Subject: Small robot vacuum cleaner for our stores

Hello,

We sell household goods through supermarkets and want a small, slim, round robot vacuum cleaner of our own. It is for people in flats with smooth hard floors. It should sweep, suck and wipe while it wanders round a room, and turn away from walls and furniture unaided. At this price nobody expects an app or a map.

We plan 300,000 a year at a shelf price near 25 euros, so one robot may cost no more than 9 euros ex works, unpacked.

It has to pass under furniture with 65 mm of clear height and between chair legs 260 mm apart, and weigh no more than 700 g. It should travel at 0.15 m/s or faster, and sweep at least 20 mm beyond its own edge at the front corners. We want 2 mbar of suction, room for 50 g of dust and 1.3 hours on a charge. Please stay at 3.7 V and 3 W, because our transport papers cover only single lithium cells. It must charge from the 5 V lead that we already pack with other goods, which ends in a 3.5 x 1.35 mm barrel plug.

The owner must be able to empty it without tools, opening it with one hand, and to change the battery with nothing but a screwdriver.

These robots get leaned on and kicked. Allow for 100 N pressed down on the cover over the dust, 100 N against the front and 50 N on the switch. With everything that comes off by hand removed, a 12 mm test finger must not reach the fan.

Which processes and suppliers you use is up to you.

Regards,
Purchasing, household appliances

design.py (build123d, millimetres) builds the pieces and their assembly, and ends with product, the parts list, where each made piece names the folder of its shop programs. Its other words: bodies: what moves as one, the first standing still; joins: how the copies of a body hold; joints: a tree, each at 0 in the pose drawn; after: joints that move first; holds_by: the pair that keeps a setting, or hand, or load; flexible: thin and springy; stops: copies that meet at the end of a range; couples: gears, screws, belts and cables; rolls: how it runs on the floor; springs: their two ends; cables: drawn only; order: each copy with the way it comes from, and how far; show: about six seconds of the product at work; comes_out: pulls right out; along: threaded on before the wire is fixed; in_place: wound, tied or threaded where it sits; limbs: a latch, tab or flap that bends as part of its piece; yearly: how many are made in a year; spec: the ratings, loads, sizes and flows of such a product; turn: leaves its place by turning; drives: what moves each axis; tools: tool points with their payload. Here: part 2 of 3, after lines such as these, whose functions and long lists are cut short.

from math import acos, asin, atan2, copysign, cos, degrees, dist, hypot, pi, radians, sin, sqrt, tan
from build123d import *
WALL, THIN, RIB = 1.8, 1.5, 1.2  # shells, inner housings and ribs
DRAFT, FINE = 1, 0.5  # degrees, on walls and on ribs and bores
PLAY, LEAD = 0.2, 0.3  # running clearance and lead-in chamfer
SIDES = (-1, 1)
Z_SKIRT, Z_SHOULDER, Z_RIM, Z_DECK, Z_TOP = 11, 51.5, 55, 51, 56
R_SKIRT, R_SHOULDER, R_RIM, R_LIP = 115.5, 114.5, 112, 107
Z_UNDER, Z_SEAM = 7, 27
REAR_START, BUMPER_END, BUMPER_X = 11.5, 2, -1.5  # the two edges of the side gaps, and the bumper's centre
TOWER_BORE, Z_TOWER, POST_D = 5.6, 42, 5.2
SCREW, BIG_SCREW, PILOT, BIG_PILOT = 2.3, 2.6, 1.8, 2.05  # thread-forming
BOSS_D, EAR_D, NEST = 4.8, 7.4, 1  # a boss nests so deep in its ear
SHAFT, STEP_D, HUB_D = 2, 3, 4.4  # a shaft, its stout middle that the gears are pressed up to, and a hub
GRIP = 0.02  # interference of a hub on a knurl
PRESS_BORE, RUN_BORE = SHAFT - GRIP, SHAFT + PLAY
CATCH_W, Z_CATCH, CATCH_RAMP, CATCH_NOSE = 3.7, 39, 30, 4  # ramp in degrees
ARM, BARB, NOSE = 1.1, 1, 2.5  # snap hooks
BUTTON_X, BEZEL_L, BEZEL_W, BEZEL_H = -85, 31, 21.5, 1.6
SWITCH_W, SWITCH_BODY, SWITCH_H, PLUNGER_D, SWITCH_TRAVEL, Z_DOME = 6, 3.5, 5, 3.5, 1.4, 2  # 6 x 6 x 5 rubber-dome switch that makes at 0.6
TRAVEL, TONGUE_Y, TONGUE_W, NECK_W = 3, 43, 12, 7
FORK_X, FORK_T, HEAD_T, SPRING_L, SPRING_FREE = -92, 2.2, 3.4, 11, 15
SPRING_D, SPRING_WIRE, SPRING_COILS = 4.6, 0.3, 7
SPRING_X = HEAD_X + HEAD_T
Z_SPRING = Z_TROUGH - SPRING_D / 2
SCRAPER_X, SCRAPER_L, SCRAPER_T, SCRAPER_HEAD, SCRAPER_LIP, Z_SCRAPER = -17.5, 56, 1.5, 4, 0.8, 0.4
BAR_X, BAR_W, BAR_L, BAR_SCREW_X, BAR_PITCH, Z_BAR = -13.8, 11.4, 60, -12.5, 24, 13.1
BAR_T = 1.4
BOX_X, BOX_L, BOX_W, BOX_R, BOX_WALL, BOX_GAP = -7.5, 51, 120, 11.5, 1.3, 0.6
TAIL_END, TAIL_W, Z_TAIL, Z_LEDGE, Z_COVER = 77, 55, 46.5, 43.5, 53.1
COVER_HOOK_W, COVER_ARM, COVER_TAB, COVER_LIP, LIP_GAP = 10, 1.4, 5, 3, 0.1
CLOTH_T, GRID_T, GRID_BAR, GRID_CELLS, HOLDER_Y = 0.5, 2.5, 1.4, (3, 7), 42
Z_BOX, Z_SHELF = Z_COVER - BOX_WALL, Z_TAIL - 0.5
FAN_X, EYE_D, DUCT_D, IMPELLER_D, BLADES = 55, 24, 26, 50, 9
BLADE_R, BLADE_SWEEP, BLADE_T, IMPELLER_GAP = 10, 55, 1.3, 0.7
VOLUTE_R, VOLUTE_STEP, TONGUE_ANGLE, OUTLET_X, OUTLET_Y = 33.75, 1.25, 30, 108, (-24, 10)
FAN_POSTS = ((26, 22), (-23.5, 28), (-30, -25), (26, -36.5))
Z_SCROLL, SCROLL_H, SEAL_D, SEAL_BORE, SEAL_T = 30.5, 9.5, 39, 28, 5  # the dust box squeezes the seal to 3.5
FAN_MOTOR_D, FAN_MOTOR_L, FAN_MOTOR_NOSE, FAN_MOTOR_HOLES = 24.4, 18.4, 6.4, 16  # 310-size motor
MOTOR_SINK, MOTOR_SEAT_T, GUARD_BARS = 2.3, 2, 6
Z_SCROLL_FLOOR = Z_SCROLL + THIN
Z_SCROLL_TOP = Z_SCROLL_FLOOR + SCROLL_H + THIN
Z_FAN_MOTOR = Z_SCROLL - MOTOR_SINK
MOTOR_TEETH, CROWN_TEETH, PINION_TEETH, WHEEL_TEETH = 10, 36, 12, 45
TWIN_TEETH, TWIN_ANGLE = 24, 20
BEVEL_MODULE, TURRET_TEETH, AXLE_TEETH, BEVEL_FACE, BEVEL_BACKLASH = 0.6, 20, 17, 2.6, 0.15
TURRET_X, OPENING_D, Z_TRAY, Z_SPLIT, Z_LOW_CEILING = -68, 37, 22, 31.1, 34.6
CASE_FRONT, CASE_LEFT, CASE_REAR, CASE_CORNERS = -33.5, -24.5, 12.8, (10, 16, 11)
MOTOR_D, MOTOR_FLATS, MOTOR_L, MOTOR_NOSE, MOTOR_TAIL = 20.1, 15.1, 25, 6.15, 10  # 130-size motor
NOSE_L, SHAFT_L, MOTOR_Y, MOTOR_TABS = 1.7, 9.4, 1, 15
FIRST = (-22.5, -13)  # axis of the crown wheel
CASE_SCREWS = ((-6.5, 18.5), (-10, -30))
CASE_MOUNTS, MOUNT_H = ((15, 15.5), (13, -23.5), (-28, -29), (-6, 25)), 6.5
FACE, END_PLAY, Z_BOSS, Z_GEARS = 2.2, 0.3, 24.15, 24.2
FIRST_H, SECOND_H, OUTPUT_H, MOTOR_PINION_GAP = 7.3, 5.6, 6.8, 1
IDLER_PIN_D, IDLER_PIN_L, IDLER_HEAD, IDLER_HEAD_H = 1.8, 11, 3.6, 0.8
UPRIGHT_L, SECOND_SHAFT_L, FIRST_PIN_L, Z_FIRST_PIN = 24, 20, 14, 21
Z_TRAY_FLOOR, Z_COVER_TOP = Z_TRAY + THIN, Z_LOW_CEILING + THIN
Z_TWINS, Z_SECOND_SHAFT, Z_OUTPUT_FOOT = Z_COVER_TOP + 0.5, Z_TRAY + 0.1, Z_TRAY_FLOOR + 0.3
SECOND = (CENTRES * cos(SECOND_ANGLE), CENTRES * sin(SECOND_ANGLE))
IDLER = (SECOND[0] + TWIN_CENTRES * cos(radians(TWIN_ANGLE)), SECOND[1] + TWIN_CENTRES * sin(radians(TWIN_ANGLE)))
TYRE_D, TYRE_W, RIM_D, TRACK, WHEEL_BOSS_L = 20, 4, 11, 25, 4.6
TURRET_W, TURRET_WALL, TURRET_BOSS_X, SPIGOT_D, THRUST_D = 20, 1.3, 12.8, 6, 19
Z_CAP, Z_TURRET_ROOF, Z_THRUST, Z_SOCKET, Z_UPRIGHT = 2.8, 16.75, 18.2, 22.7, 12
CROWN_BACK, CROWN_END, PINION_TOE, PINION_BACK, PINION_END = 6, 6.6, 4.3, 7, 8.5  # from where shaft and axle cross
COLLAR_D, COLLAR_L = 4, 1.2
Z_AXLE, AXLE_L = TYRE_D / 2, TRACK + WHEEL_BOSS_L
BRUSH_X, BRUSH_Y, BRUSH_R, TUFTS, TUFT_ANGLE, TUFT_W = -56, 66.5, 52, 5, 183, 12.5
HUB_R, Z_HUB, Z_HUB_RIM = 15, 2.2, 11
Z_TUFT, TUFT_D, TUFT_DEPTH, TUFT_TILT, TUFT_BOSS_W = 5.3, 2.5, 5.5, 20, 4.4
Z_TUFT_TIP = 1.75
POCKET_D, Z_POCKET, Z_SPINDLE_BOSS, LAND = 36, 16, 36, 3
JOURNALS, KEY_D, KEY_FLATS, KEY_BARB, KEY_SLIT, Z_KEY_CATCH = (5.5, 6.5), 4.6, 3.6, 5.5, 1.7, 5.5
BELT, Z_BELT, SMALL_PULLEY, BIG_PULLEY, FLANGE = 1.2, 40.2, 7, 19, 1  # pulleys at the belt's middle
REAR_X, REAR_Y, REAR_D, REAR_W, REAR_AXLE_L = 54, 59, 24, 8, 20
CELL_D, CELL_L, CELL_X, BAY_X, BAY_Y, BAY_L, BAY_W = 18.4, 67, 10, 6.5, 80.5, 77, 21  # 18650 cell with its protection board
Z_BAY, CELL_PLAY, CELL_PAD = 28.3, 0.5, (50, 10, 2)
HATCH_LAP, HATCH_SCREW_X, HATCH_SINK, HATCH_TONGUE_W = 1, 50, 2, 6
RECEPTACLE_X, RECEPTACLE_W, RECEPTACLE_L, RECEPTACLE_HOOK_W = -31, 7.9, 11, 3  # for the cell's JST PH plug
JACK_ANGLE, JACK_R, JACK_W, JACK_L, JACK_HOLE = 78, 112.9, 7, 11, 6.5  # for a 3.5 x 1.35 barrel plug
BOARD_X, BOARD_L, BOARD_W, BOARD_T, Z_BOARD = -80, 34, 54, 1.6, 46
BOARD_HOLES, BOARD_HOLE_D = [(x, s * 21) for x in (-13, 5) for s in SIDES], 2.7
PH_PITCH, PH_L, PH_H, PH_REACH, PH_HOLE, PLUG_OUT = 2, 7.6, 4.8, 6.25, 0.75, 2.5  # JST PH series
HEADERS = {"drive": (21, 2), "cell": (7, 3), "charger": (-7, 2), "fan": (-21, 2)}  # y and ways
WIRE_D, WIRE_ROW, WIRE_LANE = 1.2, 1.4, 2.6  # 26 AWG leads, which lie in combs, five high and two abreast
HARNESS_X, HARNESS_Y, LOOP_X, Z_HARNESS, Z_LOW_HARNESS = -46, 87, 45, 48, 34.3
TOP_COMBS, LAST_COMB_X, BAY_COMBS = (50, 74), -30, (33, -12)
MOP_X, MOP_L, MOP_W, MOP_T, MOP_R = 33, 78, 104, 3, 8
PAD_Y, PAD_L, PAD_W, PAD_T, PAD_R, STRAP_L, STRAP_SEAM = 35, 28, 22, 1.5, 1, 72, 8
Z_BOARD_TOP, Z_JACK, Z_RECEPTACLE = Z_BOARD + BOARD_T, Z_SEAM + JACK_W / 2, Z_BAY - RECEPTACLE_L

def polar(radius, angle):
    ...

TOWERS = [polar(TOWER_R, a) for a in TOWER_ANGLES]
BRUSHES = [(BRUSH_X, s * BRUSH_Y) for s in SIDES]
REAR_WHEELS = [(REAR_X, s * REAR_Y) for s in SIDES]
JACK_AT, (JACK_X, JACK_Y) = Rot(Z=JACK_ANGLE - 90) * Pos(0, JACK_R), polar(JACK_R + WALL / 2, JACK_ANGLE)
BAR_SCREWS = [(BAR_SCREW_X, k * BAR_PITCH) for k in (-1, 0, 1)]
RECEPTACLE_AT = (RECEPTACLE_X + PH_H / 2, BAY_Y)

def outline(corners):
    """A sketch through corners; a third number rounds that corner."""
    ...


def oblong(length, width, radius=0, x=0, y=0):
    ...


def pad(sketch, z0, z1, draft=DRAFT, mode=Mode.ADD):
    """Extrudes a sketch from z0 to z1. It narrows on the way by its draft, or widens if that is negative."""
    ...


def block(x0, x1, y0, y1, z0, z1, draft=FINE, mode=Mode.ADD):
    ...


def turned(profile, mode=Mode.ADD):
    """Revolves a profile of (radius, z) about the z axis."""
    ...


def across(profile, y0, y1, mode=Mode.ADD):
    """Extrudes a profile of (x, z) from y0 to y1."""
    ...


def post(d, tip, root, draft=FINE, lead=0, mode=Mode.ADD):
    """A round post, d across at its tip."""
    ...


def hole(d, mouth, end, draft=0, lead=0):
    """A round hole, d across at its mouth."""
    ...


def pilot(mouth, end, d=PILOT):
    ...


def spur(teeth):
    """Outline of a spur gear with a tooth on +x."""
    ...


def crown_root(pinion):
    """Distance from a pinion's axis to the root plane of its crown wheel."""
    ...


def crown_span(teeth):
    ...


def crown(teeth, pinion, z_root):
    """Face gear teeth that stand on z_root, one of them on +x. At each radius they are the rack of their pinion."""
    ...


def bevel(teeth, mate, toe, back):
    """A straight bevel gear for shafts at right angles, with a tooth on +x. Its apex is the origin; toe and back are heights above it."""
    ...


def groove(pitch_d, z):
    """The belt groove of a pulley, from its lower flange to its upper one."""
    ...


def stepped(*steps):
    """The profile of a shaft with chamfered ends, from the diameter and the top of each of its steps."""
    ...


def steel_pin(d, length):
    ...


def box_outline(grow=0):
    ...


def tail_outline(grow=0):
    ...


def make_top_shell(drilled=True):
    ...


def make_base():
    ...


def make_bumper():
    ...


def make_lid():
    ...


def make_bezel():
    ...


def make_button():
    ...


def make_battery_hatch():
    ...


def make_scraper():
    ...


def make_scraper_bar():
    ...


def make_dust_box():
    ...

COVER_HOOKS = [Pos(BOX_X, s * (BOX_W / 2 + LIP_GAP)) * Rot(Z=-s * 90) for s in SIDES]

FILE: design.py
Z_COVER_CATCH = Z_LEDGE - BOX_WALL - LIP_GAP


def cover_hook():
    """It catches under the box's rim, and ends in a tab that flares out for a fingertip."""
    lean, tip = (Z_BOX - Z_COVER_CATCH) * tan(radians(FINE)), Z_COVER_CATCH - COVER_TAB
    with BuildPart() as arm:
        across([(0, Z_BOX), (lean, Z_COVER_CATCH), (BARB + 0.1, Z_COVER_CATCH), (BARB + 0.1, Z_COVER_CATCH - 0.5), (-COVER_ARM, tip), (-2 * COVER_ARM + PLAY, tip + 0.6),
                (-COVER_ARM - lean, Z_COVER_CATCH - 2), (-COVER_ARM, Z_BOX)], -COVER_HOOK_W, COVER_HOOK_W)
        block(-5, 5, -COVER_HOOK_W / 2, COVER_HOOK_W / 2, Z_BOX, tip, mode=Mode.INTERSECT)
    return arm.part


def make_box_cover():
    inset = BOX_WALL + LIP_GAP
    with BuildPart() as cover:
        # plate, and a close lip that plugs the box's rim all round
        for shape in (box_outline, tail_outline):
            pad(shape(), Z_BOX, Z_COVER, 0)
            pad(shape(-inset), Z_BOX, Z_BOX - COVER_LIP)
        for shape in (box_outline, tail_outline):
            pad(shape(-inset - RIB), Z_BOX, Z_BOX - COVER_LIP, -DRAFT, Mode.SUBTRACT)
        # hooks, each under a window in its bridge, outside the lip
        with Locations(*COVER_HOOKS):
            block(-COVER_ARM, 1, -COVER_HOOK_W / 2 - 3, COVER_HOOK_W / 2 + 3, Z_BOX, Z_COVER, 0)
            block(0, BARB + PLAY, -COVER_HOOK_W / 2 - 0.3, COVER_HOOK_W / 2 + 0.3, Z_COVER, Z_BOX, 0, Mode.SUBTRACT)
            add(cover_hook())
        # four ribs hold the filter down
        with Locations((BOX_X, 0)), PolarLocations(BOX_L / 2 - inset, 2), GridLocations(1, 2 * HOLDER_Y, 1, 2):
            block(-3.5, -0.3, -RIB / 2, RIB / 2, Z_LEDGE + CLOTH_T + GRID_T, Z_BOX, -FINE)
    return cover.part


def filter_outline(grow=0):
    return Pos(-BOX_X, 0) * box_outline(grow - BOX_WALL - PLAY)


def make_filter_grid():
    pitch = [(size - 2 * (BOX_WALL + PLAY + GRID_T) + GRID_BAR) / n for size, n in zip((BOX_L, BOX_W), GRID_CELLS)]
    with BuildPart() as grid:
        pad(filter_outline(), 0, GRID_T, 0)
        with BuildSketch():
            with GridLocations(*pitch, *GRID_CELLS):
                RectangleRounded(pitch[0] - GRID_BAR, pitch[1] - GRID_BAR, 1)
            add(filter_outline(0.05 - GRID_T), mode=Mode.INTERSECT)
        extrude(amount=GRID_T, mode=Mode.SUBTRACT)
    return grid.part


def make_filter_cloth():
    with BuildPart() as cloth:
        extrude(filter_outline(), amount=CLOTH_T)
    return cloth.part


# Blower, about the fan's axis

def volute(grow=0):
    """The air space of the scroll and its duct: a four-centre spiral. It runs on past the outlet."""
    e, r = VOLUTE_STEP, VOLUTE_R
    spiral = [Vector(e, -e - r), Vector(e - r, -e), Vector(-e, r - 3 * e), Vector(r - 5 * e, e), Vector(e, e) + Vector(polar(r - 6 * e, -TONGUE_ANGLE))]
    left, right = (Vector(OUTLET_X - FAN_X + 4, y) for y in OUTLET_Y)
    with BuildSketch() as sketch:
        with BuildLine():
            for k in range(4):
                RadiusArc(spiral[k], spiral[k + 1], r - 2 * k * e)
            Polyline(spiral[4], right, left, spiral[0])
        make_face()
        fillet(sketch.vertices().sort_by_distance(spiral[0])[0], r - 4)
        fillet(sketch.vertices().sort_by_distance(spiral[4])[0], THIN + 0.6)
        if grow:
            offset(amount=grow)
    return sketch.sketch


def ears(points, towards, reach, width=EAR_D):
    """Screw ears that reach from their points toward a housing."""
    with BuildSketch() as sketch:
        for point, toward in zip(points, towards):
            way = (Vector(toward) - Vector(point)).normalized()
            SlotCenterPoint(Vector(point) + way * reach / 2, point, width)
    return sketch.sketch


FAN_EAR_AIMS = [(0, 0)] * 3 + [(FAN_POSTS[3][0] - 7, 0)]


def outlet():
    """All that lies past the end of the duct."""
    with BuildPart() as past:
        block(OUTLET_X - FAN_X, R_SKIRT, -R_SKIRT, R_SKIRT, 0, 2 * SCROLL_H, -DRAFT)
    return past.part


def make_scroll_plate():
    sink = FAN_MOTOR_HOLES + 7
    with BuildPart() as plate:
        pad(volute(THIN), 0, THIN, 0)
        pad(ears(FAN_POSTS, FAN_EAR_AIMS, 6), 0, THIN, 0)
        # lip inside the scroll's wall
        pad(volute(-0.15), THIN, THIN + 1, 0)
        pad(volute(-0.15 - 1), THIN, THIN + 1, 0, Mode.SUBTRACT)
        add(outlet(), mode=Mode.SUBTRACT)
        with Locations(*FAN_POSTS):
            post(EAR_D - PLAY, -NEST, 0, 0)
            hole(BOSS_D + PLAY, -NEST, 0)
            hole(SCREW + 0.3, 0, THIN)
        # the motor's seat is sunk, so that its screws clear the impeller
        post(sink + 2 * THIN, -MOTOR_SINK, 0, 0)
        hole(sink, THIN, MOTOR_SEAT_T - MOTOR_SINK)
        hole(FAN_MOTOR_NOSE + 0.1, -MOTOR_SINK, 0, lead=LEAD)
        with GridLocations(1, FAN_MOTOR_HOLES, 1, 2):
            hole(2.2, -MOTOR_SINK, 0)
    return plate.part


def make_scroll():
    with BuildPart() as scroll:
        pad(volute(THIN), 0, SCROLL_H + THIN)
        pad(ears(FAN_POSTS, FAN_EAR_AIMS, 6), 0, THIN, 0)
        pad(volute(), 0, SCROLL_H, mode=Mode.SUBTRACT)
        add(outlet(), mode=Mode.SUBTRACT)
        # the eye has a collar that centres the seal, and bars that keep fingers out while the dust box is away
        post(SEAL_BORE - 2 * PLAY, SCROLL_H + 2 * THIN, SCROLL_H + THIN, DRAFT)
        hole(EYE_D, SCROLL_H + 2 * THIN, SCROLL_H, DRAFT, 0.8)
        with PolarLocations(0, GUARD_BARS, angular_range=180):
            block(-EYE_D / 2 - 1, EYE_D / 2 + 1, -RIB / 2, RIB / 2, SCROLL_H, SCROLL_H + THIN + 0.5)
        with Locations(*FAN_POSTS):
            hole(SCREW + 0.3, THIN, 0)
    return scroll.part


def make_impeller():
    r_tip, height = IMPELLER_D / 2 - 1, SCROLL_H - 2 * IMPELLER_GAP
    z_end = Z_FAN_MOTOR + SHAFT_L - Z_SCROLL_FLOOR - IMPELLER_GAP
    with BuildPart() as impeller:
        post(IMPELLER_D, 0, RIB, 0)
        with BuildSketch(mode=Mode.PRIVATE) as blade:
            with BuildLine(mode=Mode.PRIVATE) as camber:
                RadiusArc((BLADE_R, 0), polar(r_tip, -BLADE_SWEEP), 0.65 * r_tip)
            SlotArc(camber.edge(), BLADE_T)
        with PolarLocations(0, BLADES):
            pad(blade.sketch, RIB, height)
        turned([(0, -1.5), (HUB_D / 2 + 0.3, -1.5), (HUB_D / 2 + 0.3, RIB), (HUB_D / 2 + 1, RIB), (HUB_D / 2, z_end + RIB), (0, z_end + RIB)])
        # the shaft bottoms in the bore, which sets the gap to the scroll
        hole(PRESS_BORE, -1.5, z_end, lead=LEAD)
    return impeller.part


def make_fan_seal():
    with BuildPart() as seal:
        with BuildSketch():
            Circle(SEAL_D / 2)
            Circle(SEAL_BORE / 2, mode=Mode.SUBTRACT)
        extrude(amount=SEAL_T)
    return seal.part


# Gearbox, about the turret's axis

MOTOR_SIDE, MOTOR_END = FIRST[0] + MOTOR_D / 2 + 0.3, MOTOR_Y + MOTOR_L + PLAY


def case_outline(grow=0):
    front, left, rear, side, end = CASE_FRONT - grow, CASE_LEFT - grow, CASE_REAR + grow, MOTOR_SIDE + grow, MOTOR_END + grow
    a, b, c = (r + grow for r in CASE_CORNERS)
    return outline([(front, left, a), (rear, left, b), (rear, rear, c), (side, rear), (side, end, 0.5 + grow), (front, end, 0.5 + grow)])


def motor_seats():
    """Half seats for the motor's two bosses, and a slit for its tabs."""
    with BuildPart() as seats:
        with Locations(Pos(FIRST[0], MOTOR_Y, Z_SPLIT) * Rot(X=90)):
            post(MOTOR_NOSE + 0.1, -1, NOSE_L + 1, 0)
            post(MOTOR_TAIL + 0.1, 1 - MOTOR_L, -MOTOR_L - 3, 0)
        block(FIRST[0] - MOTOR_TABS / 2 - 1.5, FIRST[0] + MOTOR_TABS / 2 + 1.5, MOTOR_END - 1, MOTOR_END + 3, Z_SPLIT - 0.8, Z_SPLIT + 0.8, 0)
    return seats.part


CASE_SCREW_AIMS = [(CASE_SCREWS[0][0] - 1, 0), (CASE_SCREWS[1][0], 0)]
CASE_MOUNT_AIMS = [(0, 0), (0, 0), FIRST, (FIRST[0], CASE_MOUNTS[3][1] - 3)]


def make_gearbox_tray():
    with BuildPart() as tray:
        # the four mounting ears carry the robot's front, so each is a channel, walled round its screw's head
        post(OPENING_D + 2 * WALL, Z_TRAY_FLOOR, Z_TRAY, 0)
        pad(ears(CASE_MOUNTS, CASE_MOUNT_AIMS, 8, EAR_D + 0.4), Z_TRAY, Z_TRAY + MOUNT_H, FINE)
        pad(ears(CASE_MOUNTS, CASE_MOUNT_AIMS, 8, BOSS_D + PLAY), Z_TRAY_FLOOR, Z_TRAY + MOUNT_H, -FINE, Mode.SUBTRACT)
        pad(ears(CASE_SCREWS, CASE_SCREW_AIMS, 7), Z_TRAY, Z_TRAY_FLOOR, 0)
        pad(case_outline(THIN), Z_TRAY, Z_SPLIT, FINE)
        pad(case_outline(), Z_SPLIT, Z_TRAY_FLOOR, FINE, Mode.SUBTRACT)
        block(CASE_FRONT - 0.5, MOTOR_SIDE - 1.5, MOTOR_Y - THIN, MOTOR_Y - 0.1, Z_SPLIT, Z_TRAY_FLOOR, -FINE)
        add(motor_seats(), mode=Mode.SUBTRACT)
        # pilot ring that enters the base's opening
        post(OPENING_D - PLAY, Z_TRAY - THIN, Z_TRAY, 0, LEAD)
        hole(OPENING_D - PLAY - 2 * RIB, Z_TRAY - THIN, Z_TRAY)
        # the greased thrust ring stands on the turret's walls, and is wide enough for the wheels' pull not to tip it
        turned([(THRUST_D / 2 - RIB, Z_THRUST), (THRUST_D / 2, Z_THRUST), (THRUST_D / 2 + 0.1, Z_TRAY), (THRUST_D / 2 - RIB - 0.1, Z_TRAY)])
        with PolarLocations(0, 3, 30, 180):
            block(RIB / 2 - OPENING_D / 2, OPENING_D / 2 - RIB / 2, -RIB / 2, RIB / 2, Z_TRAY, Z_TRAY - RIB)
        # socket for the turret's spigot; the output gear stands on its roof, and so keeps shaft and turret from dropping
        post(SPIGOT_D + 2 * THIN, Z_THRUST + PLAY, Z_TRAY)
        post(SPIGOT_D + 2 * THIN, Z_OUTPUT_FOOT - 0.1, Z_TRAY_FLOOR, 0)
        hole(SPIGOT_D + PLAY, Z_THRUST + PLAY, Z_SOCKET, lead=LEAD)
        hole(STEP_D + PLAY, Z_SOCKET, Z_OUTPUT_FOOT)
        # bearing of the second shaft and seat of the crown wheel's pin
        with Locations(FIRST, SECOND):
            post(HUB_D, Z_BOSS, Z_TRAY, 0)
        with Locations(SECOND):
            hole(RUN_BORE, Z_BOSS, Z_TRAY, lead=0.2)
        with Locations(FIRST):
            post(HUB_D, Z_FIRST_PIN - 1, Z_TRAY, 0)
            hole(SHAFT + 0.05, Z_BOSS, Z_FIRST_PIN, lead=0.2)
        with Locations(*CASE_SCREWS):
            post(BOSS_D, Z_SPLIT + NEST, Z_TRAY_FLOOR, lead=LEAD)
            pilot(Z_SPLIT + NEST, Z_TRAY_FLOOR)
        with Locations(*CASE_MOUNTS):
            hole(SCREW + 0.3, Z_TRAY_FLOOR, Z_TRAY)
    return tray.part


def make_gearbox_cover():
    z_hump = 2 * Z_SPLIT - Z_TRAY_FLOOR
    hump = (MOTOR_SIDE - CASE_FRONT, MOTOR_END - MOTOR_Y + 0.1, (MOTOR_SIDE + CASE_FRONT) / 2, (MOTOR_END + MOTOR_Y - 0.1) / 2)
    with BuildPart() as cover:
        pad(case_outline(THIN), Z_SPLIT, Z_COVER_TOP, FINE)
        pad(oblong(hump[0] + 2 * THIN, hump[1] + 2 * THIN, 0.5 + THIN, *hump[2:]), Z_SPLIT, z_hump + THIN, FINE)
        pad(ears(CASE_SCREWS, CASE_SCREW_AIMS, 7), Z_SPLIT, Z_SPLIT + NEST + THIN, 0)
        pad(case_outline(), Z_SPLIT, Z_LOW_CEILING, FINE, Mode.SUBTRACT)
        pad(oblong(*hump[:2], 0.5, *hump[2:]), Z_SPLIT, z_hump, FINE, Mode.SUBTRACT)
        block(CASE_FRONT - 0.5, MOTOR_SIDE - 1.5, MOTOR_Y - THIN, MOTOR_Y - 0.1, Z_SPLIT, Z_LOW_CEILING, -FINE)
        add(motor_seats(), mode=Mode.SUBTRACT)
        # upper bearings; each boss also limits its gear's end play
        stout = HUB_D + STEP_D - SHAFT
        for centre, height, d in ((FIRST, FIRST_H, HUB_D), (SECOND, SECOND_H, stout), ((0, 0), OUTPUT_H, HUB_D), (IDLER, SECOND_H, HUB_D)):
            with Locations(centre):
                post(d, Z_GEARS + height + END_PLAY, Z_LOW_CEILING)
        with Locations(SECOND, IDLER):
            post(stout, Z_TWINS - PLAY, Z_COVER_TOP, 0)
        with Locations(FIRST):
            hole(SHAFT + 0.05, Z_GEARS + FIRST_H + END_PLAY, Z_COVER_TOP - 0.9, lead=LEAD)
        # the upright shaft's bore is open, so that an anvil backs the shaft while the turret's crown is pressed on
        hole(RUN_BORE, Z_GEARS + OUTPUT_H + END_PLAY, Z_COVER_TOP, lead=LEAD)
        with Locations(SECOND):
            hole(STEP_D + PLAY, Z_GEARS + SECOND_H + END_PLAY, Z_TWINS, lead=LEAD)
        with Locations(IDLER):
            hole(IDLER_PIN_D - GRIP, Z_TWINS - PLAY, Z_IDLER_PIN, lead=0.2)
        with Locations(*CASE_SCREWS):
            hole(BOSS_D + PLAY, Z_SPLIT, Z_SPLIT + NEST)
            hole(SCREW + 0.3, Z_SPLIT, Z_COVER_TOP)
    return cover.part


MOTOR_PINION_BORE_L = SHAFT_L - NOSE_L - MOTOR_PINION_GAP
MOTOR_PINION_L = MOTOR_PINION_BORE_L + 1


def make_motor_pinion():
    with BuildPart() as gear:  # the motor's shaft bottoms in its bore
        extrude(spur(MOTOR_TEETH), amount=MOTOR_PINION_L)
        hole(PRESS_BORE, 0, MOTOR_PINION_BORE_L, lead=0.2)
    return gear.part


def make_axle_pinion():
    with BuildPart() as gear:
        add(bevel(AXLE_TEETH, TURRET_TEETH, PINION_TOE, PINION_BACK))
        post(STEP_D + 2 * TURRET_WALL, PINION_END, PINION_BACK, 0)
        hole(STEP_D - GRIP, PINION_TOE, PINION_END, lead=0.2)
    return gear.part


def make_crown_wheel():
    z_root = Z_SPLIT - crown_root(MOTOR_TEETH) - Z_GEARS
    with BuildPart() as gear:
        extrude(spur(PINION_TEETH), amount=FACE + END_PLAY)
        post(2 * crown_span(CROWN_TEETH)[1] + 0.3, FACE + END_PLAY, z_root, 0)
        crown(CROWN_TEETH, MOTOR_TEETH, z_root)
        post(HUB_D, FIRST_H, z_root)
        hole(RUN_BORE, 0, FIRST_H, lead=0.2)
    return gear.part


def make_second_gear():
    with BuildPart() as gear:
        extrude(spur(WHEEL_TEETH), amount=FACE)
        extrude(spur(PINION_TEETH), amount=SECOND_H)
        hole(PRESS_BORE, 0, SECOND_H, lead=0.2)
    return gear.part


def make_output_gear():
    z_wheel, z_foot = FACE + 2 * END_PLAY, Z_OUTPUT_FOOT - Z_GEARS
    with BuildPart() as gear:
        pad(spur(WHEEL_TEETH), z_wheel, z_wheel + FACE, 0)
        # the hub is slimmer where the second gear's teeth pass it
        post(HUB_D - PLAY, z_foot, z_wheel, 0)
        post(HUB_D, OUTPUT_H, z_wheel, 0)
        hole(PRESS_BORE, z_foot, OUTPUT_H, lead=0.2)
    return gear.part


PULLEY_GEAR_H = Z_BELT + 1.9 - Z_TWINS
Z_IDLER_PIN = Z_TWINS + PULLEY_GEAR_H + PLAY - IDLER_PIN_L


def make_pulley_gear():
    rim = SMALL_PULLEY / 2 + FLANGE
    with BuildPart() as gear:
        extrude(spur(TWIN_TEETH), amount=FACE)
        turned([(0, FACE), (rim, FACE), *groove(SMALL_PULLEY, Z_BELT - Z_TWINS), (rim, PULLEY_GEAR_H), (0, PULLEY_GEAR_H)])
        hole(PRESS_BORE, 0, PULLEY_GEAR_H, lead=0.2)
    return gear.part


IDLER_PIN_PROFILE = [(0, 0), (IDLER_PIN_D / 2 - 0.2, 0), (IDLER_PIN_D / 2, 0.3), (IDLER_PIN_D / 2, IDLER_PIN_L), (IDLER_HEAD / 2, IDLER_PIN_L),
                     (IDLER_HEAD / 2, IDLER_PIN_L + IDLER_HEAD_H - 0.25), (IDLER_HEAD / 2 - 0.25, IDLER_PIN_L + IDLER_HEAD_H), (0, IDLER_PIN_L + IDLER_HEAD_H)]


def make_idler_pin():
    with BuildPart() as pin:
        turned(IDLER_PIN_PROFILE)
    return pin.part


# Each gear and wheel is pressed on until it meets a shoulder of its shaft.
SECOND_SHAFT_PROFILE = stepped((SHAFT, Z_GEARS + SECOND_H - Z_SECOND_SHAFT), (STEP_D, Z_TWINS - Z_SECOND_SHAFT), (SHAFT, SECOND_SHAFT_L))
UPRIGHT_PROFILE = stepped((SHAFT, Z_AXLE + CROWN_END - Z_UPRIGHT), (STEP_D, Z_OUTPUT_FOOT - Z_UPRIGHT), (SHAFT, UPRIGHT_L))
AXLE_PROFILE = stepped((SHAFT, WHEEL_BOSS_L), (STEP_D, AXLE_L / 2 + PINION_TOE - COLLAR_L), (COLLAR_D, AXLE_L / 2 + PINION_TOE), (STEP_D, TRACK), (SHAFT, AXLE_L))


def make_second_shaft():
    with BuildPart() as shaft:
        turned(SECOND_SHAFT_PROFILE)
    return shaft.part


def make_upright_shaft():
    with BuildPart() as shaft:
        turned(UPRIGHT_PROFILE)
    return shaft.part


def make_drive_axle():
    with BuildPart() as axle:
        turned(AXLE_PROFILE)
    return axle.part


# Turret, about its own axis

TURRET_BOSSES = [(s * TURRET_BOSS_X, 0) for s in SIDES]


def turret_outline(grow=0):
    return oblong(TURRET_W + 2 * grow, TURRET_W + 2 * grow, 3 + grow)


def axle_bearings():
    with BuildPart() as bearings:
        with Locations((0, 0, Z_AXLE)):
            Cylinder((STEP_D + PLAY) / 2, TURRET_W + 4, rotation=(90, 0, 0))
    return bearings.part


def make_turret():
    z_top = Z_THRUST - 0.05
    with BuildPart() as turret:
        pad(turret_outline(), Z_AXLE, z_top, FINE)
        block(-TURRET_BOSS_X, TURRET_BOSS_X, -RIB, RIB, Z_AXLE, z_top)
        with Locations(*TURRET_BOSSES):
            turned([(0, Z_AXLE - NEST), (BOSS_D / 2 - LEAD, Z_AXLE - NEST), (BOSS_D / 2, Z_AXLE - NEST + LEAD), (BOSS_D / 2, Z_AXLE), (BOSS_D / 2 - 0.1, z_top), (0, z_top)])
            pilot(Z_AXLE - NEST, z_top - RIB)
        pad(turret_outline(-TURRET_WALL), Z_AXLE, Z_TURRET_ROOF, FINE, Mode.SUBTRACT)
        post(SPIGOT_D, Z_SOCKET - PLAY, z_top, 0, LEAD)
        hole(STEP_D + PLAY, Z_TURRET_ROOF, Z_SOCKET, lead=LEAD)
        add(axle_bearings(), mode=Mode.SUBTRACT)
    return turret.part


def make_turret_cap():
    with BuildPart() as cap:
        pad(turret_outline(), Z_AXLE, Z_CAP)
        pad(ears(TURRET_BOSSES, [(0, 0)] * 2, 6), Z_AXLE, Z_AXLE - NEST - THIN, 0)
        pad(turret_outline(-TURRET_WALL), Z_AXLE, Z_CAP + TURRET_WALL, mode=Mode.SUBTRACT)
        with Locations(*TURRET_BOSSES):
            hole(BOSS_D + PLAY, Z_AXLE, Z_AXLE - NEST)
            hole(SCREW + 0.3, Z_AXLE, Z_AXLE - NEST - THIN)
        add(axle_bearings(), mode=Mode.SUBTRACT)
    return cap.part


def make_turret_crown():
    z_foot = Z_UPRIGHT - Z_AXLE
    with BuildPart() as gear:
        add(bevel(TURRET_TEETH, AXLE_TEETH, PINION_TOE - 0.55, CROWN_BACK))
        post(HUB_D, z_foot, CROWN_BACK, 0)
        # the turret hangs on this boss when the robot is lifted
        post(SPIGOT_D, CROWN_END, CROWN_BACK, 0)
        hole(PRESS_BORE, CROWN_END, z_foot, lead=0.2)
    return gear.part


def make_wheel_hub():
    half, inner, outer = TYRE_W / 2, HUB_D / 2, RIM_D / 2 - RIB
    with BuildPart() as hub:
        Cylinder(RIM_D / 2, TYRE_W)
        chamfer(hub.edges().filter_by(GeomType.CIRCLE), LEAD)
        # a ring that bites into the tyre
        turned([(0, -0.7), (RIM_D / 2, -0.7), (RIM_D / 2 + LEAD, 0), (RIM_D / 2, 0.7), (0, 0.7)])
        for s in SIDES:
            turned([(inner, s * half), (inner + 0.1, s * 0.7), (outer - 0.1, s * 0.7), (outer, s * half)], Mode.SUBTRACT)
        Cylinder(inner - 0.1, WHEEL_BOSS_L)
        hole(PRESS_BORE, -WHEEL_BOSS_L / 2, WHEEL_BOSS_L / 2, lead=0.2)
    return hub.part


def make_tyre():
    half, bore = TYRE_W / 2, 0.96 * RIM_D / 2
    with BuildPart() as tyre:
        turned([(bore, -half), (TYRE_D / 2, -half, 1.5), (TYRE_D / 2, half, 1.5), (bore, half)])
    return tyre.part

def make_rear_wheel():
    half, rim, hub = REAR_W / 2, REAR_D / 2, HUB_D / 2 + 0.3
    side = [(0, half + 0.4), (hub, half + 0.4), (hub + 0.1, RIB / 2, 0.5), (rim - WALL - 0.2, RIB / 2, 0.5), (rim - WALL, half), (rim - 0.5, half, 0.8)]
    with BuildPart() as wheel:
        turned(side + [(rim, 1), (rim, -1)] + [(c[0], -c[1], *c[2:]) for c in reversed(side)])
        hole(RUN_BORE, -half - 0.4, half + 0.4, lead=0.2)
    return wheel.part


# Brushes, each about its own axis

Z_KEY_TIP, Z_KEY_TOP, Z_PULLEY_LOW, Z_PULLEY_TOP = Z_KEY_CATCH - NOSE, Z_POCKET - 0.9, Z_BELT - 1.9, Z_BELT + 1.9


def make_brush_pulley():
    low, high = (d / 2 for d in JOURNALS)
    rim, collar = BIG_PULLEY / 2 + FLANGE, high + RIB
    with BuildPart() as pulley:
        # keyed end: two prongs with barbs
        turned([(0, Z_KEY_TIP), (KEY_D / 2 - 0.3, Z_KEY_TIP), (KEY_BARB / 2, Z_KEY_CATCH - 0.8), (KEY_BARB / 2, Z_KEY_CATCH - 0.45), (KEY_D / 2, Z_KEY_CATCH), (KEY_D / 2, Z_KEY_TOP), (0, Z_KEY_TOP)])
        block(-KEY_FLATS / 2, KEY_FLATS / 2, -KEY_D, KEY_D, Z_KEY_TIP, Z_KEY_TOP, 0, Mode.INTERSECT)
        block(-KEY_D, KEY_D, -KEY_SLIT / 2, KEY_SLIT / 2, Z_KEY_TIP, Z_KEY_TOP - 2, 0, Mode.SUBTRACT)
        # spindle with two journals, thrust collar and pulley
        turned([(0, Z_KEY_TOP), (low, Z_KEY_TOP), (low, Z_POCKET + LAND + 1), (high - 0.3, Z_SPINDLE_BOSS - LAND - 0.5), (high, Z_SPINDLE_BOSS - LAND),
                (high, Z_SPINDLE_BOSS + 0.05), (collar, Z_SPINDLE_BOSS + 0.05), (collar, Z_PULLEY_LOW), (rim, Z_PULLEY_LOW), *groove(BIG_PULLEY, Z_BELT), (rim, Z_PULLEY_TOP), (0, Z_PULLEY_TOP)])
        hole(3.8, Z_PULLEY_TOP, Z_KEY_TOP + 1, 1.2)
        with BuildSketch(mode=Mode.PRIVATE) as windows:
            Circle(rim - 3.2)
            Circle(collar + 0.2, mode=Mode.SUBTRACT)
            with PolarLocations(0, 2, angular_range=180):
                Rectangle(BIG_PULLEY, 2, mode=Mode.SUBTRACT)
        pad(windows.sketch, Z_PULLEY_TOP, Z_PULLEY_LOW, DRAFT, Mode.SUBTRACT)
    return pulley.part


TUFT_SEATS = [Rot(Z=360 * k / TUFTS) * Pos(HUB_R, 0, Z_TUFT) * Rot(Y=TUFT_TILT) for k in range(TUFTS)]
DRILL_POINT = TUFT_D / 2 / tan(radians(59))


def make_brush_hub(drilled=True):
    ring, z_floor, recess, socket = HUB_R - WALL, Z_HUB + THIN, KEY_BARB / 2 + 0.8, KEY_D / 2 + WALL
    with BuildPart() as hub:
        turned([(0, Z_KEY_CATCH), (recess, Z_KEY_CATCH), (recess + 0.1, Z_HUB), (HUB_R - 0.15, Z_HUB, 1.2), (HUB_R, Z_HUB_RIM), (ring + 0.15, Z_HUB_RIM), (ring, z_floor),
                (recess + THIN + 0.1, z_floor), (recess + THIN, Z_KEY_CATCH + THIN), (socket + 0.15, Z_KEY_CATCH + THIN), (socket, Z_KEY_TOP), (0, Z_KEY_TOP)])
        with BuildSketch(mode=Mode.PRIVATE) as key:
            Circle(KEY_D / 2 + 0.08)
            Rectangle(KEY_FLATS + 0.15, 2 * KEY_D, mode=Mode.INTERSECT)
        pad(key.sketch, Z_KEY_CATCH, Z_KEY_TOP, -FINE, Mode.SUBTRACT)
        # a solid boss behind each tuft, with a blind hole that the tuft's fold bottoms in
        with PolarLocations(0, TUFTS):
            block(HUB_R - TUFT_DEPTH - THIN, HUB_R - WALL / 2, -TUFT_BOSS_W / 2, TUFT_BOSS_W / 2, z_floor, Z_HUB_RIM - THIN)
        if drilled:
            with Locations(*[seat * Rot(Y=90) for seat in TUFT_SEATS]):
                turned([(0, 1), (TUFT_D / 2, 1), (TUFT_D / 2, -TUFT_DEPTH), (0, -TUFT_DEPTH - DRILL_POINT)], Mode.SUBTRACT)
    return hub.part


# Board, foam and cloth

def header_pins(name):
    """Where a header's legs stand on the board, pin 1 first."""
    y, ways = HEADERS[name]
    return [(BOARD_L / 2 - PH_REACH, y + (k - (ways - 1) / 2) * PH_PITCH) for k in range(ways)]


def make_board():
    with BuildPart() as board:
        with BuildSketch():
            RectangleRounded(BOARD_L, BOARD_W, 1)
            with Locations(*BOARD_HOLES):
                Circle(BOARD_HOLE_D / 2, mode=Mode.SUBTRACT)
            with Locations(*[pin for name in HEADERS for pin in header_pins(name)]):
                Circle(PH_HOLE / 2, mode=Mode.SUBTRACT)
        extrude(amount=BOARD_T)
    return board.part


def make_cell_pad():
    with BuildPart() as foam:
        extrude(oblong(*CELL_PAD[:2], PAD_R), amount=CELL_PAD[2])
    return foam.part


def make_mop_cloth():
    with BuildPart() as cloth:
        extrude(oblong(MOP_L, MOP_W, MOP_R), amount=MOP_T)
    return cloth.part


def make_bumper_spring():
    with BuildPart() as spring:
        with BuildSketch():
            Circle(SPRING_D / 2)
            Circle(SPRING_D / 2 - SPRING_WIRE, mode=Mode.SUBTRACT)
        extrude(amount=SPRING_L)
    return spring.part


# Bought parts

def make_tuft():
    """A bundle of nylon bristles that fans out from its root, as the floor bends it. Free, it runs on straight, 9 mm lower."""
    with BuildPart() as tuft:
        with Locations(Rot(Y=90)):
            post(TUFT_D + 0.09, -TUFT_DEPTH, 1, 0)
        lattice = [Vector(polar(0.62, 10)) * i + Vector(polar(0.62, 70)) * j for i in range(-2, 3) for j in range(-2, 3) if abs(i + j) <= 2]
        strands = []
        for spot in lattice:
            spread = spot.X * (TUFT_W - 1) / 2.45
            root = Vector(0.6, 0.8 * spot.X, 0.8 * spot.Y)
            tip = Vector(sqrt(BRUSH_R ** 2 - spread ** 2) - HUB_R, spread, Z_TUFT_TIP + spot.Y - Z_TUFT).rotate(Axis.Y, -TUFT_TILT)
            strands.append(Solid.make_cone(0.22, 0.48, (tip - root).length, Plane(root, z_dir=tip - root)))
        add(strands)
    return tuft.part


def make_belt(span):
    """A square rubber belt, from its small pulley at the origin to its large one on +x."""
    lean = degrees(asin((BIG_PULLEY - SMALL_PULLEY) / 2 / span))
    with BuildPart() as belt:
        with BuildSketch(Plane.XY.offset(-BELT / 2)):
            for grow, mode in ((BELT / 2, Mode.ADD), (-BELT / 2, Mode.SUBTRACT)):
                small, big = SMALL_PULLEY / 2 + grow, BIG_PULLEY / 2 + grow
                a, b = (polar(small, s * (90 + lean)) for s in SIDES)
                c, d = (Vector(span, 0) + Vector(polar(big, s * (90 + lean))) for s in SIDES)
                with BuildLine():
                    ThreePointArc(a, (-small, 0), b)
                    Line(b, d)
                    ThreePointArc(d, (span + big, 0), c)
                    Line(c, a)
                make_face(mode=mode)
        extrude(amount=BELT)
    return belt.part


def make_screw(d, length, machine=False):
    """A cross-recessed pan head screw: thread-forming, or ISO 7045."""
    head, height = (d, 0.8 * d) if machine else (0.95 * d, 0.83 * d)
    point = [(0.38 * d, -length), (d / 2, 0.12 * d - length)] if machine else [(0.1 * d, -length), (d / 2, 0.8 * d - length)]
    with BuildPart() as screw:
        turned([(0, -length), *point, (d / 2, 0), (head, 0), (head, 0.55 * height), (0.65 * head, height), (0, height)])
        with PolarLocations(0, 2, angular_range=180):
            across([(-0.5 * d, height), (-0.15 * d, 0.3 * height), (0.15 * d, 0.3 * height), (0.5 * d, height)], -0.1 * d, 0.1 * d, Mode.SUBTRACT)
    return screw.part


def make_drive_motor():
    with BuildPart() as motor:
        with BuildSketch():
            Circle(MOTOR_D / 2)
            Rectangle(MOTOR_D + 1, MOTOR_FLATS, mode=Mode.INTERSECT)
        extrude(amount=-MOTOR_L)
        post(MOTOR_NOSE, NOSE_L, 0, 0)
        post(MOTOR_TAIL, -MOTOR_L - 2, -MOTOR_L, 0)
        with GridLocations(MOTOR_TABS, 1, 2, 1):
            block(-1, 1, -0.2, 0.2, -MOTOR_L, -MOTOR_L - 3.5, 0)
        hole(SHAFT + 0.04, NOSE_L, -MOTOR_L - 0.5)
    return motor.part


def make_fan_motor():
    with BuildPart() as motor:
        turned([(0, -FAN_MOTOR_L), (FAN_MOTOR_D / 2, -FAN_MOTOR_L), (FAN_MOTOR_D / 2, 0, 0.6), (FAN_MOTOR_NOSE / 2, 0), (FAN_MOTOR_NOSE / 2, NOSE_L), (0, NOSE_L)])
        with Locations((-FAN_MOTOR_D / 2, 0)), GridLocations(1, 6, 1, 2):
            block(-2, 1, -1, 1, 2.3 - FAN_MOTOR_L, 2.7 - FAN_MOTOR_L, 0)
        with GridLocations(1, FAN_MOTOR_HOLES, 1, 2):
            hole(2, 0, -3.5)
        hole(SHAFT + 0.04, NOSE_L, 1.5 - FAN_MOTOR_L)
    return motor.part


def make_rotor(inside):
    """The shaft of a motor; its armature and its knurl stay undrawn."""
    with BuildPart() as rotor:
        post(SHAFT, SHAFT_L, -inside, 0, 0.2)
    return rotor.part


def make_cell():
    with BuildPart() as cell:
        Cylinder(CELL_D / 2, CELL_L, rotation=(0, 90, 0))
        fillet(cell.edges().filter_by(GeomType.CIRCLE), 0.6)
    return cell.part


def make_charging_socket():
    """Its mouth lies on y = 0 and looks toward +y."""
    with BuildPart() as socket:
        block(-JACK_W / 2, JACK_W / 2, -JACK_L, 0, -JACK_W / 2, JACK_W / 2, 0)
        with GridLocations(4, 1, 2, 1):
            block(-0.8, 0.8, -JACK_L - 2.5, -JACK_L, 1, 1.4, 0)
        with Locations(Rot(X=-90)):
            hole(3.8, 0, -8, lead=LEAD)
            post(1.3, -1, -8, 0, LEAD)
    return socket.part


def make_switch():
    with BuildPart() as switch:
        pad(oblong(SWITCH_W, SWITCH_W, 0.3), 0, SWITCH_BODY, 0)
        with GridLocations(1, 4.5, 1, 2):
            block(-4.5, 4.5, -0.35, 0.35, 0, 0.3, 0)
        hole(PLUNGER_D + 0.1, SWITCH_BODY, Z_DOME - SWITCH_TRAVEL)
    return switch.part


def make_dome():
    """The switch's rubber dome, which holds its plunger up."""
    floor = Z_DOME - SWITCH_TRAVEL
    with BuildPart() as dome:
        turned([(0, Z_DOME), (1.1, Z_DOME), (PLUNGER_D / 2, floor), (PLUNGER_D / 2 - 0.3, floor), (0.9, Z_DOME - 0.3), (0, Z_DOME - 0.3)])
    return dome.part


def make_plunger():
    with BuildPart() as plunger:
        post(PLUNGER_D, SWITCH_H, Z_DOME, 0, 0.2)
    return plunger.part


def plug_body(ways, x0, x1, grow, mode):
    half = (ways - 1) * PH_PITCH / 2 + 1.4 + grow
    block(x0, x1, -half, half, 0.6 - grow, PH_H - 0.7 + grow, 0, mode)
    block(x0, x1, -0.6 - grow, 0.6 + grow, PH_H - 1, PH_H, 0, mode)


def make_header(ways):
    """A side-entry header with a keyway; its mouth lies on x = 0 and looks toward +x."""
    half = (ways - 1) * PH_PITCH / 2 + 1.95
    with BuildPart() as header:
        block(-PH_L, 0, -half, half, 0, PH_H, 0)
        plug_body(ways, -4.8, 0, -0.01, Mode.SUBTRACT)
        with Locations((-PH_REACH, 0)), GridLocations(1, PH_PITCH, 1, ways):
            block(-0.25, 0.25, -0.25, 0.25, -BOARD_T - 1.2, 0, 0)
    return header.part


def make_receptacle():
    """A wire-to-wire receptacle; its mouth lies on x = 0 and looks toward +x."""
    with BuildPart() as receptacle:
        block(-RECEPTACLE_L, 0, -RECEPTACLE_W / 2, RECEPTACLE_W / 2, 0, PH_H, 0)
        plug_body(3, -4.8, 0, -0.01, Mode.SUBTRACT)
    return receptacle.part


def make_plug(ways):
    with BuildPart() as plug:
        plug_body(ways, -4.8, PLUG_OUT, 0, Mode.ADD)
    return plug.part


def make_hook_pad():
    with BuildPart() as tape:
        extrude(oblong(PAD_L, PAD_W, PAD_R), amount=PAD_T)
    return tape.part


def make_loop_pad():
    """A slack strap, sewn to the cloth at both ends. It tows the cloth either way, and lets it lie on the floor by its own weight."""
    rise = Z_UNDER - 2 * PAD_T - MOP_T
    half = [(STRAP_L / 2, 0), (STRAP_L / 2 - STRAP_SEAM, 0), (PAD_L / 2, rise)]
    underside = half + [(-x, z) for x, z in reversed(half)]
    with BuildPart() as strap:
        across(underside + [(x, z + PAD_T) for x, z in reversed(underside)], -PAD_W / 2, PAD_W / 2)
    return strap.part


# Where things stand

def heading(start, end):
    return degrees(atan2(end[1] - start[1], end[0] - start[0]))


def meshed(driver, teeth, turn, follower, follower_teeth):
    """The angle at which a gear meshes with one that stands at turn."""
    line = heading(driver, follower)
    return line + 180 + ((line - turn) * teeth + 180) / follower_teeth


def in_gearbox(point, z):
    return (TURRET_X + point[0], point[1], z)


FIRST_TURN = 90 + 180 / CROWN_TEETH
SECOND_TURN = meshed(FIRST, PINION_TEETH, FIRST_TURN, SECOND, WHEEL_TEETH)
OUTPUT_TURN = meshed(SECOND, PINION_TEETH, SECOND_TURN, (0, 0), WHEEL_TEETH)
IDLER_TURN = meshed(SECOND, TWIN_TEETH, 0, IDLER, TWIN_TEETH)
BELT_STARTS = [in_gearbox(point, Z_BELT)[:2] for point in (SECOND, IDLER)]
BRUSH_TURNS = (TUFT_ANGLE, -TUFT_ANGLE)

if __name__ == "__main__":
    turret_at, fan_at, flip = Pos(TURRET_X, 0), Pos(FAN_X, 0), Rot(X=180)
    axle_at = Pos(TURRET_X, 0, Z_AXLE) * Rot(X=-90)
    motor_at = Pos(in_gearbox((FIRST[0], MOTOR_Y), Z_SPLIT)) * Rot(X=90)
    brush_at = [Pos(*centre) * Rot(Z=turn) for centre, turn in zip(BRUSHES, BRUSH_TURNS)]
    belt_at = [Pos(*start, Z_BELT) * Rot(Z=heading(start, end)) for start, end in zip(BELT_STARTS, BRUSHES)]
    header_at = {name: Pos(BOARD_X + BOARD_L / 2, y, Z_BOARD_TOP) for name, (y, ways) in HEADERS.items()}
    receptacle_at = Pos(RECEPTACLE_X, BAY_Y, Z_RECEPTACLE) * Rot(Y=90)
    two_way = [header_at[name] for name in ("drive", "charger", "fan")]
    short_screw, screw, long_screw = (make_screw(SCREW, length) for length in (6, 8, 10))
    shell_screw, motor_screw = make_screw(BIG_SCREW, 8), make_screw(2, 4, machine=True)
    spring, pulley_gear, wheel_hub, tyre, rear_wheel = make_bumper_spring(), make_pulley_gear(), make_wheel_hub(), make_tyre(), make_rear_wheel()
    brush_pulley, brush_hub, tuft, rear_axle = make_brush_pulley(), make_brush_hub(), make_tuft(), steel_pin(SHAFT, REAR_AXLE_L)
    header, plug, cell_plug, hook_pad, loop_pad = make_header(2), make_plug(2), make_plug(3), make_hook_pad(), make_loop_pad()
    assembly = Compound(children=[
        Location() * make_base(),  # Base-1
        Location() * make_top_shell(),  # Top shell-1
        Pos(BUMPER_X, 0) * make_bumper(),  # Bumper-1
        *[Pos(SPRING_X, s * TONGUE_Y, Z_SPRING) * Rot(Y=90) * spring for s in SIDES],  # Bumper spring
        Location() * make_lid(),  # Lid-1
        Pos(BUTTON_X, 0, Z_TOP) * make_bezel(),  # Bezel-1
        Pos(BUTTON_X, 0, Z_TOP) * make_button(),  # Button-1
        *[Pos(x, y, Z_TOWER - WALL) * flip * shell_screw for x, y in TOWERS],  # Shell screw
        Pos(SCRAPER_X, 0) * make_scraper(),  # Scraper-1
        Pos(BAR_X, 0, Z_BAR) * make_scraper_bar(),  # Scraper bar-1
        *[Pos(x, y, Z_BAR + BAR_T) * short_screw for x, y in BAR_SCREWS],  # Bar screw
        Location() * make_dust_box(),  # Dust box-1
        Location() * make_box_cover(),  # Box cover-1
        Pos(BOX_X, 0, Z_LEDGE) * make_filter_cloth(),  # Filter cloth-1
        Pos(BOX_X, 0, Z_LEDGE + CLOTH_T) * make_filter_grid(),  # Filter grid-1
        fan_at * Pos(Z=Z_SCROLL) * make_scroll_plate(),  # Scroll plate-1
        fan_at * Pos(Z=Z_SCROLL_FLOOR) * make_scroll(),  # Scroll-1
        fan_at * Pos(Z=Z_SCROLL_FLOOR + IMPELLER_GAP) * make_impeller(),  # Impeller-1
        fan_at * Pos(Z=Z_SCROLL_TOP) * make_fan_seal(),  # Fan seal-1
        fan_at * Pos(Z=Z_FAN_MOTOR) * make_fan_motor(),  # Fan motor-1
        fan_at * Pos(Z=Z_FAN_MOTOR) * make_rotor(FAN_MOTOR_L - 1.6),  # Fan rotor-1
        *[fan_at * Pos(0, s * FAN_MOTOR_HOLES / 2, Z_FAN_MOTOR + MOTOR_SEAT_T) * motor_screw for s in SIDES],  # Motor screw
        *[fan_at * Pos(x, y, Z_SCROLL_FLOOR + THIN) * long_screw for x, y in FAN_POSTS],  # Blower screw
        turret_at * make_gearbox_tray(),  # Gearbox tray-1
        turret_at * make_gearbox_cover(),  # Gearbox cover-1
        *[Pos(in_gearbox(point, Z_SPLIT + NEST + THIN)) * screw for point in CASE_SCREWS],  # Gearbox screw
        *[Pos(in_gearbox(point, Z_TRAY_FLOOR)) * screw for point in CASE_MOUNTS],  # Mounting screw
        motor_at * make_drive_motor(),  # Drive motor-1
        motor_at * make_rotor(MOTOR_L + 0.4),  # Drive rotor-1
        motor_at * Pos(Z=NOSE_L + MOTOR_PINION_GAP) * Rot(Z=-90) * make_motor_pinion(),  # Motor pinion-1
        Pos(in_gearbox(FIRST, Z_FIRST_PIN)) * steel_pin(SHAFT, FIRST_PIN_L),  # Gear pin-1
        Pos(in_gearbox(FIRST, Z_GEARS)) * Rot(Z=FIRST_TURN) * make_crown_wheel(),  # Crown wheel-1
        Pos(in_gearbox(SECOND, Z_SECOND_SHAFT)) * make_second_shaft(),  # Second shaft-1
        Pos(in_gearbox(SECOND, Z_GEARS)) * Rot(Z=SECOND_TURN) * make_second_gear(),  # Second gear-1
        *[Pos(in_gearbox(point, Z_TWINS)) * Rot(Z=turn) * pulley_gear for point, turn in ((SECOND, 0), (IDLER, IDLER_TURN))],  # Pulley gear
        Pos(in_gearbox(IDLER, Z_IDLER_PIN)) * make_idler_pin(),  # Idler pin-1
        turret_at * Pos(Z=Z_UPRIGHT) * make_upright_shaft(),  # Upright shaft-1
        turret_at * Pos(Z=Z_GEARS) * Rot(Z=OUTPUT_TURN) * make_output_gear(),  # Output gear-1
        turret_at * Pos(Z=Z_AXLE) * Rot(Z=180 / TURRET_TEETH) * make_turret_crown(),  # Turret crown-1
        turret_at * make_turret(),  # Turret-1
        turret_at * make_turret_cap(),  # Turret cap-1
        *[Pos(in_gearbox(point, Z_AXLE - NEST - THIN)) * flip * screw for point in TURRET_BOSSES],  # Turret screw
        axle_at * Pos(Z=-AXLE_L / 2) * make_drive_axle(),  # Drive axle-1
        axle_at * Rot(Z=-90) * make_axle_pinion(),  # Axle pinion-1
        *[axle_at * Pos(Z=s * TRACK / 2) * wheel_hub for s in SIDES],  # Wheel hub
        *[axle_at * Pos(Z=s * TRACK / 2) * tyre for s in SIDES],  # Tyre
        *[Pos(x, y, REAR_D / 2) * Rot(X=-90) * rear_wheel for x, y in REAR_WHEELS],  # Rear wheel
        *[Pos(x, y - REAR_AXLE_L / 2, REAR_D / 2) * Rot(X=-90) * rear_axle for x, y in REAR_WHEELS],  # Rear axle
        *[place * brush_pulley for place in brush_at],  # Brush pulley
        *[place * brush_hub for place in brush_at],  # Brush hub
        *[place * seat * tuft for place in brush_at for seat in TUFT_SEATS],  # Tuft
        belt_at[0] * make_belt(dist(BELT_STARTS[0], BRUSHES[0])),  # Left belt-1
        belt_at[1] * make_belt(dist(BELT_STARTS[1], BRUSHES[1])),  # Right belt-1
        Pos(BOARD_X, 0, Z_BOARD) * make_board(),  # Board-1
        *[Pos(BOARD_X + x, y, Z_BOARD) * flip * screw for x, y in BOARD_HOLES],  # Board screw
        Pos(BUTTON_X, 0, Z_BOARD_TOP) * Rot(Z=90) * make_switch(),  # Switch-1
        Pos(BUTTON_X, 0, Z_BOARD_TOP) * make_dome(),  # Switch dome-1
        Pos(BUTTON_X, 0, Z_BOARD_TOP) * make_plunger(),  # Switch plunger-1
        *[place * header for place in two_way],  # Header
        *[place * plug for place in two_way],  # Plug
        header_at["cell"] * make_header(3),  # Cell header-1
        receptacle_at * make_receptacle(),  # Cell receptacle-1
        *[place * cell_plug for place in (header_at["cell"], receptacle_at)],  # Cell plug
        JACK_AT * Pos(Z=Z_JACK) * make_charging_socket(),  # Charging socket-1
        Pos(CELL_X, BAY_Y, Z_UNDER + THIN + CELL_D / 2) * make_cell(),  # Cell-1
        Pos(CELL_X, BAY_Y, Z_BAY - CELL_PAD[2]) * make_cell_pad(),  # Cell pad-1
        Pos(BAY_X, BAY_Y, Z_UNDER) * make_battery_hatch(),  # Battery hatch-1
        Pos(HATCH_SCREW_X, BAY_Y, Z_UNDER + HATCH_SINK) * flip * screw,  # Hatch screw-1
        *[Pos(MOP_X, s * PAD_Y, Z_UNDER - PAD_T) * hook_pad for s in SIDES],  # Hook pad
        *[Pos(MOP_X, s * PAD_Y, MOP_T) * loop_pad for s in SIDES],  # Loop pad
        Pos(MOP_X, 0) * make_mop_cloth(),  # Mop cloth-1
    ])


def copies(name, first, last=None):
    return [f"{name}-{k}" for k in (range(1, first + 1) if last is None else range(first, last + 1))]


def made(name, material, finish, **more):
    return {name: {"folder": name.lower().replace(" ", "_"), "material": material, "finish": finish, **more}}


def put(names, way=None, travel=None):
    step = {"put": [names] if isinstance(names, str) else names}
    return step if way is None else {**step, "from": list(way), "travel": travel}


def hinge(name, at, axis=(0, 0, 1), on="frame"):
    return {"name": name, "type": "hinge", "on": on, "moves": name, "at": list(at), "axis": list(axis)}


def limb(name, place):
    """One of the lid's hooks, which bends inward about its root."""
    corners = [(place * Pos(x, y)).position for x in (-ARM - 0.1, BARB + 0.1) for y in (-CATCH_W / 2 - 0.1, CATCH_W / 2 + 0.1)]
    box = [[pick(c.X for c in corners), pick(c.Y for c in corners), z] for pick, z in ((min, Z_CATCH - CATCH_NOSE - 0.1), (max, Z_DECK - 0.1))]
    return {"name": name, "of": "Lid-1", "box": box, "at": list((place * Pos(-ARM / 2, 0, Z_DECK)).position), "axis": list(Plane(place).y_dir), "range": [0, HOOK_BEND]}


def wire(colour, route):
    return {"d": WIRE_D, "finish": f"{colour} plastic", "through": [["frame", list(point), list(way)] for point, way in route]}


def lead(name, way, colour, lane, row, route):
    """One wire, from its plug on the board through the top shell's combs and the service loop into the base's first comb, and on
    along a route of (point, direction). lane: -1 is the inner slot of the combs and 1 the outer; row: -2 to 2, upward in the top shell."""
    x, y, rise = HARNESS_X - lane * WIRE_LANE / 2, HARNESS_Y + lane * WIRE_LANE / 2, row * WIRE_ROW
    start = (BOARD_X + BOARD_L / 2 + PLUG_OUT, header_pins(name)[way][1], Z_BOARD_TOP + PH_H / 2)
    radius = (Z_HARNESS - Z_LOW_HARNESS) / 2
    above = [(start, REARWARD), *[((x, at, Z_HARNESS + rise), RIGHT) for at in (start[1] + 13, TOP_COMBS[0] - 3, TOP_COMBS[1] + 2)],
             *[((at, y, Z_HARNESS + rise), REARWARD) for at in (LAST_COMB_X - 3, LOOP_X)]]
    loop = [((LOOP_X + radius + rise, y, Z_HARNESS - radius), DOWN), *[((at, y, Z_LOW_HARNESS - rise), FORWARD) for at in (LOOP_X, BAY_COMBS[0] - 2)]]
    return wire(colour, [*above, *loop, *route])


def over_bay(lane, row):
    """Where a wire leaves the base's second comb."""
    return ((BAY_COMBS[1] - 3, HARNESS_Y + lane * WIRE_LANE / 2, Z_LOW_HARNESS - row * WIRE_ROW), FORWARD)


def through_comb(at, lane):
    x, y, z = at
    return [((x + lane * WIRE_LANE / 2, y + s * 3, z), LEFT) for s in reversed(SIDES)]


UP, DOWN, FORWARD, REARWARD, LEFT, RIGHT = (0, 0, 1), (0, 0, -1), (-1, 0, 0), (1, 0, 0), (0, -1, 0), (0, 1, 0)
WHITE, BLACK, NATURAL = "white plastic", "black plastic", "#f2f0e6 plastic"
STEEL = "cold-heading steel C10C"
DRIVE_MOTOR, FAN_MOTOR = "130 brushed DC motor 3.7 V 1.3 W 8500 rpm, knurled shaft", "310 brushed DC motor 3.7 V 1.8 W 11000 rpm, knurled shaft"
TACT_SWITCH = "soft tact switch 6 x 6 x 5 SMD 2.5 N, rubber dome, 1.4 travel"
FASTENER = "hook-and-loop fastener 22 wide: self-adhesive hook pad 28 long, sew-on loop strap 72 long"
STAGE, TURRET_RATIO = WHEEL_TEETH / PINION_TEETH, TURRET_TEETH / AXLE_TEETH
MOTOR_SPEED, FAN_SPEED = 7000 * 6, 11000 * 6  # degrees a second; the board pulses the drive motor back to this
SHAFT_SPEED = MOTOR_SPEED * MOTOR_TEETH / CROWN_TEETH / STAGE ** 2
LEFT_TUFTS, RIGHT_TUFTS = copies("Tuft", TUFTS), copies("Tuft", TUFTS + 1, 2 * TUFTS)
LID_HOOKS, HOOK_BEND = ("front left hook", "front right hook", "rear left hook", "rear right hook"), 4.5
Z_CELL, CELL_END = Z_UNDER + THIN + CELL_D / 2, CELL_X - CELL_L / 2
CELL_WAYS = [(RECEPTACLE_AT[0], BAY_Y + k * PH_PITCH) for k in (-1, 0, 1)]
CELL_COLOURS = ("red", "black", "yellow")
CELL_LEAD = [polar((CELL_D + WIRE_D) / 2, angle) for angle in (-57, -49, -41)]  # where its wires lie along the cell

product = {
    "name": "Slim round 3-in-1 floor robot",
    "yearly": 300000,
    "pieces": {
        **made("Base", "ABS", BLACK), **made("Top shell", "ABS", WHITE), **made("Bumper", "ABS", WHITE), **made("Lid", "ABS", WHITE),
        **made("Bumper spring", "stainless steel 304", "stainless steel"),
        # The button's grey is translucent, so that the lamps under it show
        **made("Bezel", "ABS", "chrome"), **made("Button", "ABS", "#c4c5c8 plastic"), **made("Battery hatch", "ABS", BLACK),
        **made("Scraper", "TPE", "black rubber"), **made("Scraper bar", "ABS", BLACK),
        **made("Dust box", "ABS", BLACK), **made("Box cover", "ABS", BLACK), **made("Filter grid", "ABS", BLACK), **made("Filter cloth", "fabric", "white fabric"),
        **made("Scroll plate", "ABS", BLACK), **made("Scroll", "ABS", BLACK), **made("Impeller", "acetal (POM)", BLACK), **made("Fan seal", "foam", "black foam"),
        **made("Gearbox tray", "PA6", BLACK), **made("Gearbox cover", "PA6", BLACK), **made("Turret", "acetal (POM)", BLACK), **made("Turret cap", "acetal (POM)", BLACK),
        **{name: entry for gear in ("Motor pinion", "Crown wheel", "Second gear", "Output gear", "Pulley gear", "Turret crown", "Axle pinion", "Brush pulley")
           for name, entry in made(gear, "acetal (POM)", NATURAL).items()},
        **{name: entry for shaft in ("Second shaft", "Upright shaft", "Drive axle", "Idler pin") for name, entry in made(shaft, STEEL, "nickel").items()},
        **made("Wheel hub", "ABS", "#b02018 plastic"), **made("Tyre", "rubber NR", "black rubber"), **made("Rear wheel", "ABS", BLACK), **made("Brush hub", "PP", BLACK),
        **made("Board", "FR4", "green"), **made("Cell pad", "foam", "black foam"), **made("Mop cloth", "fabric", "white fabric"),
        "Drive motor": {"bought": DRIVE_MOTOR, "finish": "zinc steel", "material": "steel", "grams": 15},
        "Drive rotor": {"bought": DRIVE_MOTOR, "finish": "steel", "material": "steel", "grams": 0.9},
        "Fan motor": {"bought": FAN_MOTOR, "finish": "zinc steel", "material": "steel", "grams": 25,
                      "threads": [{"male": False, "d": 2, "pitch": 0.4, "from": [0, s * FAN_MOTOR_HOLES / 2, 0], "to": [0, s * FAN_MOTOR_HOLES / 2, -3.5]} for s in SIDES]},
        "Fan rotor": {"bought": FAN_MOTOR, "finish": "steel", "material": "steel", "grams": 0.7},
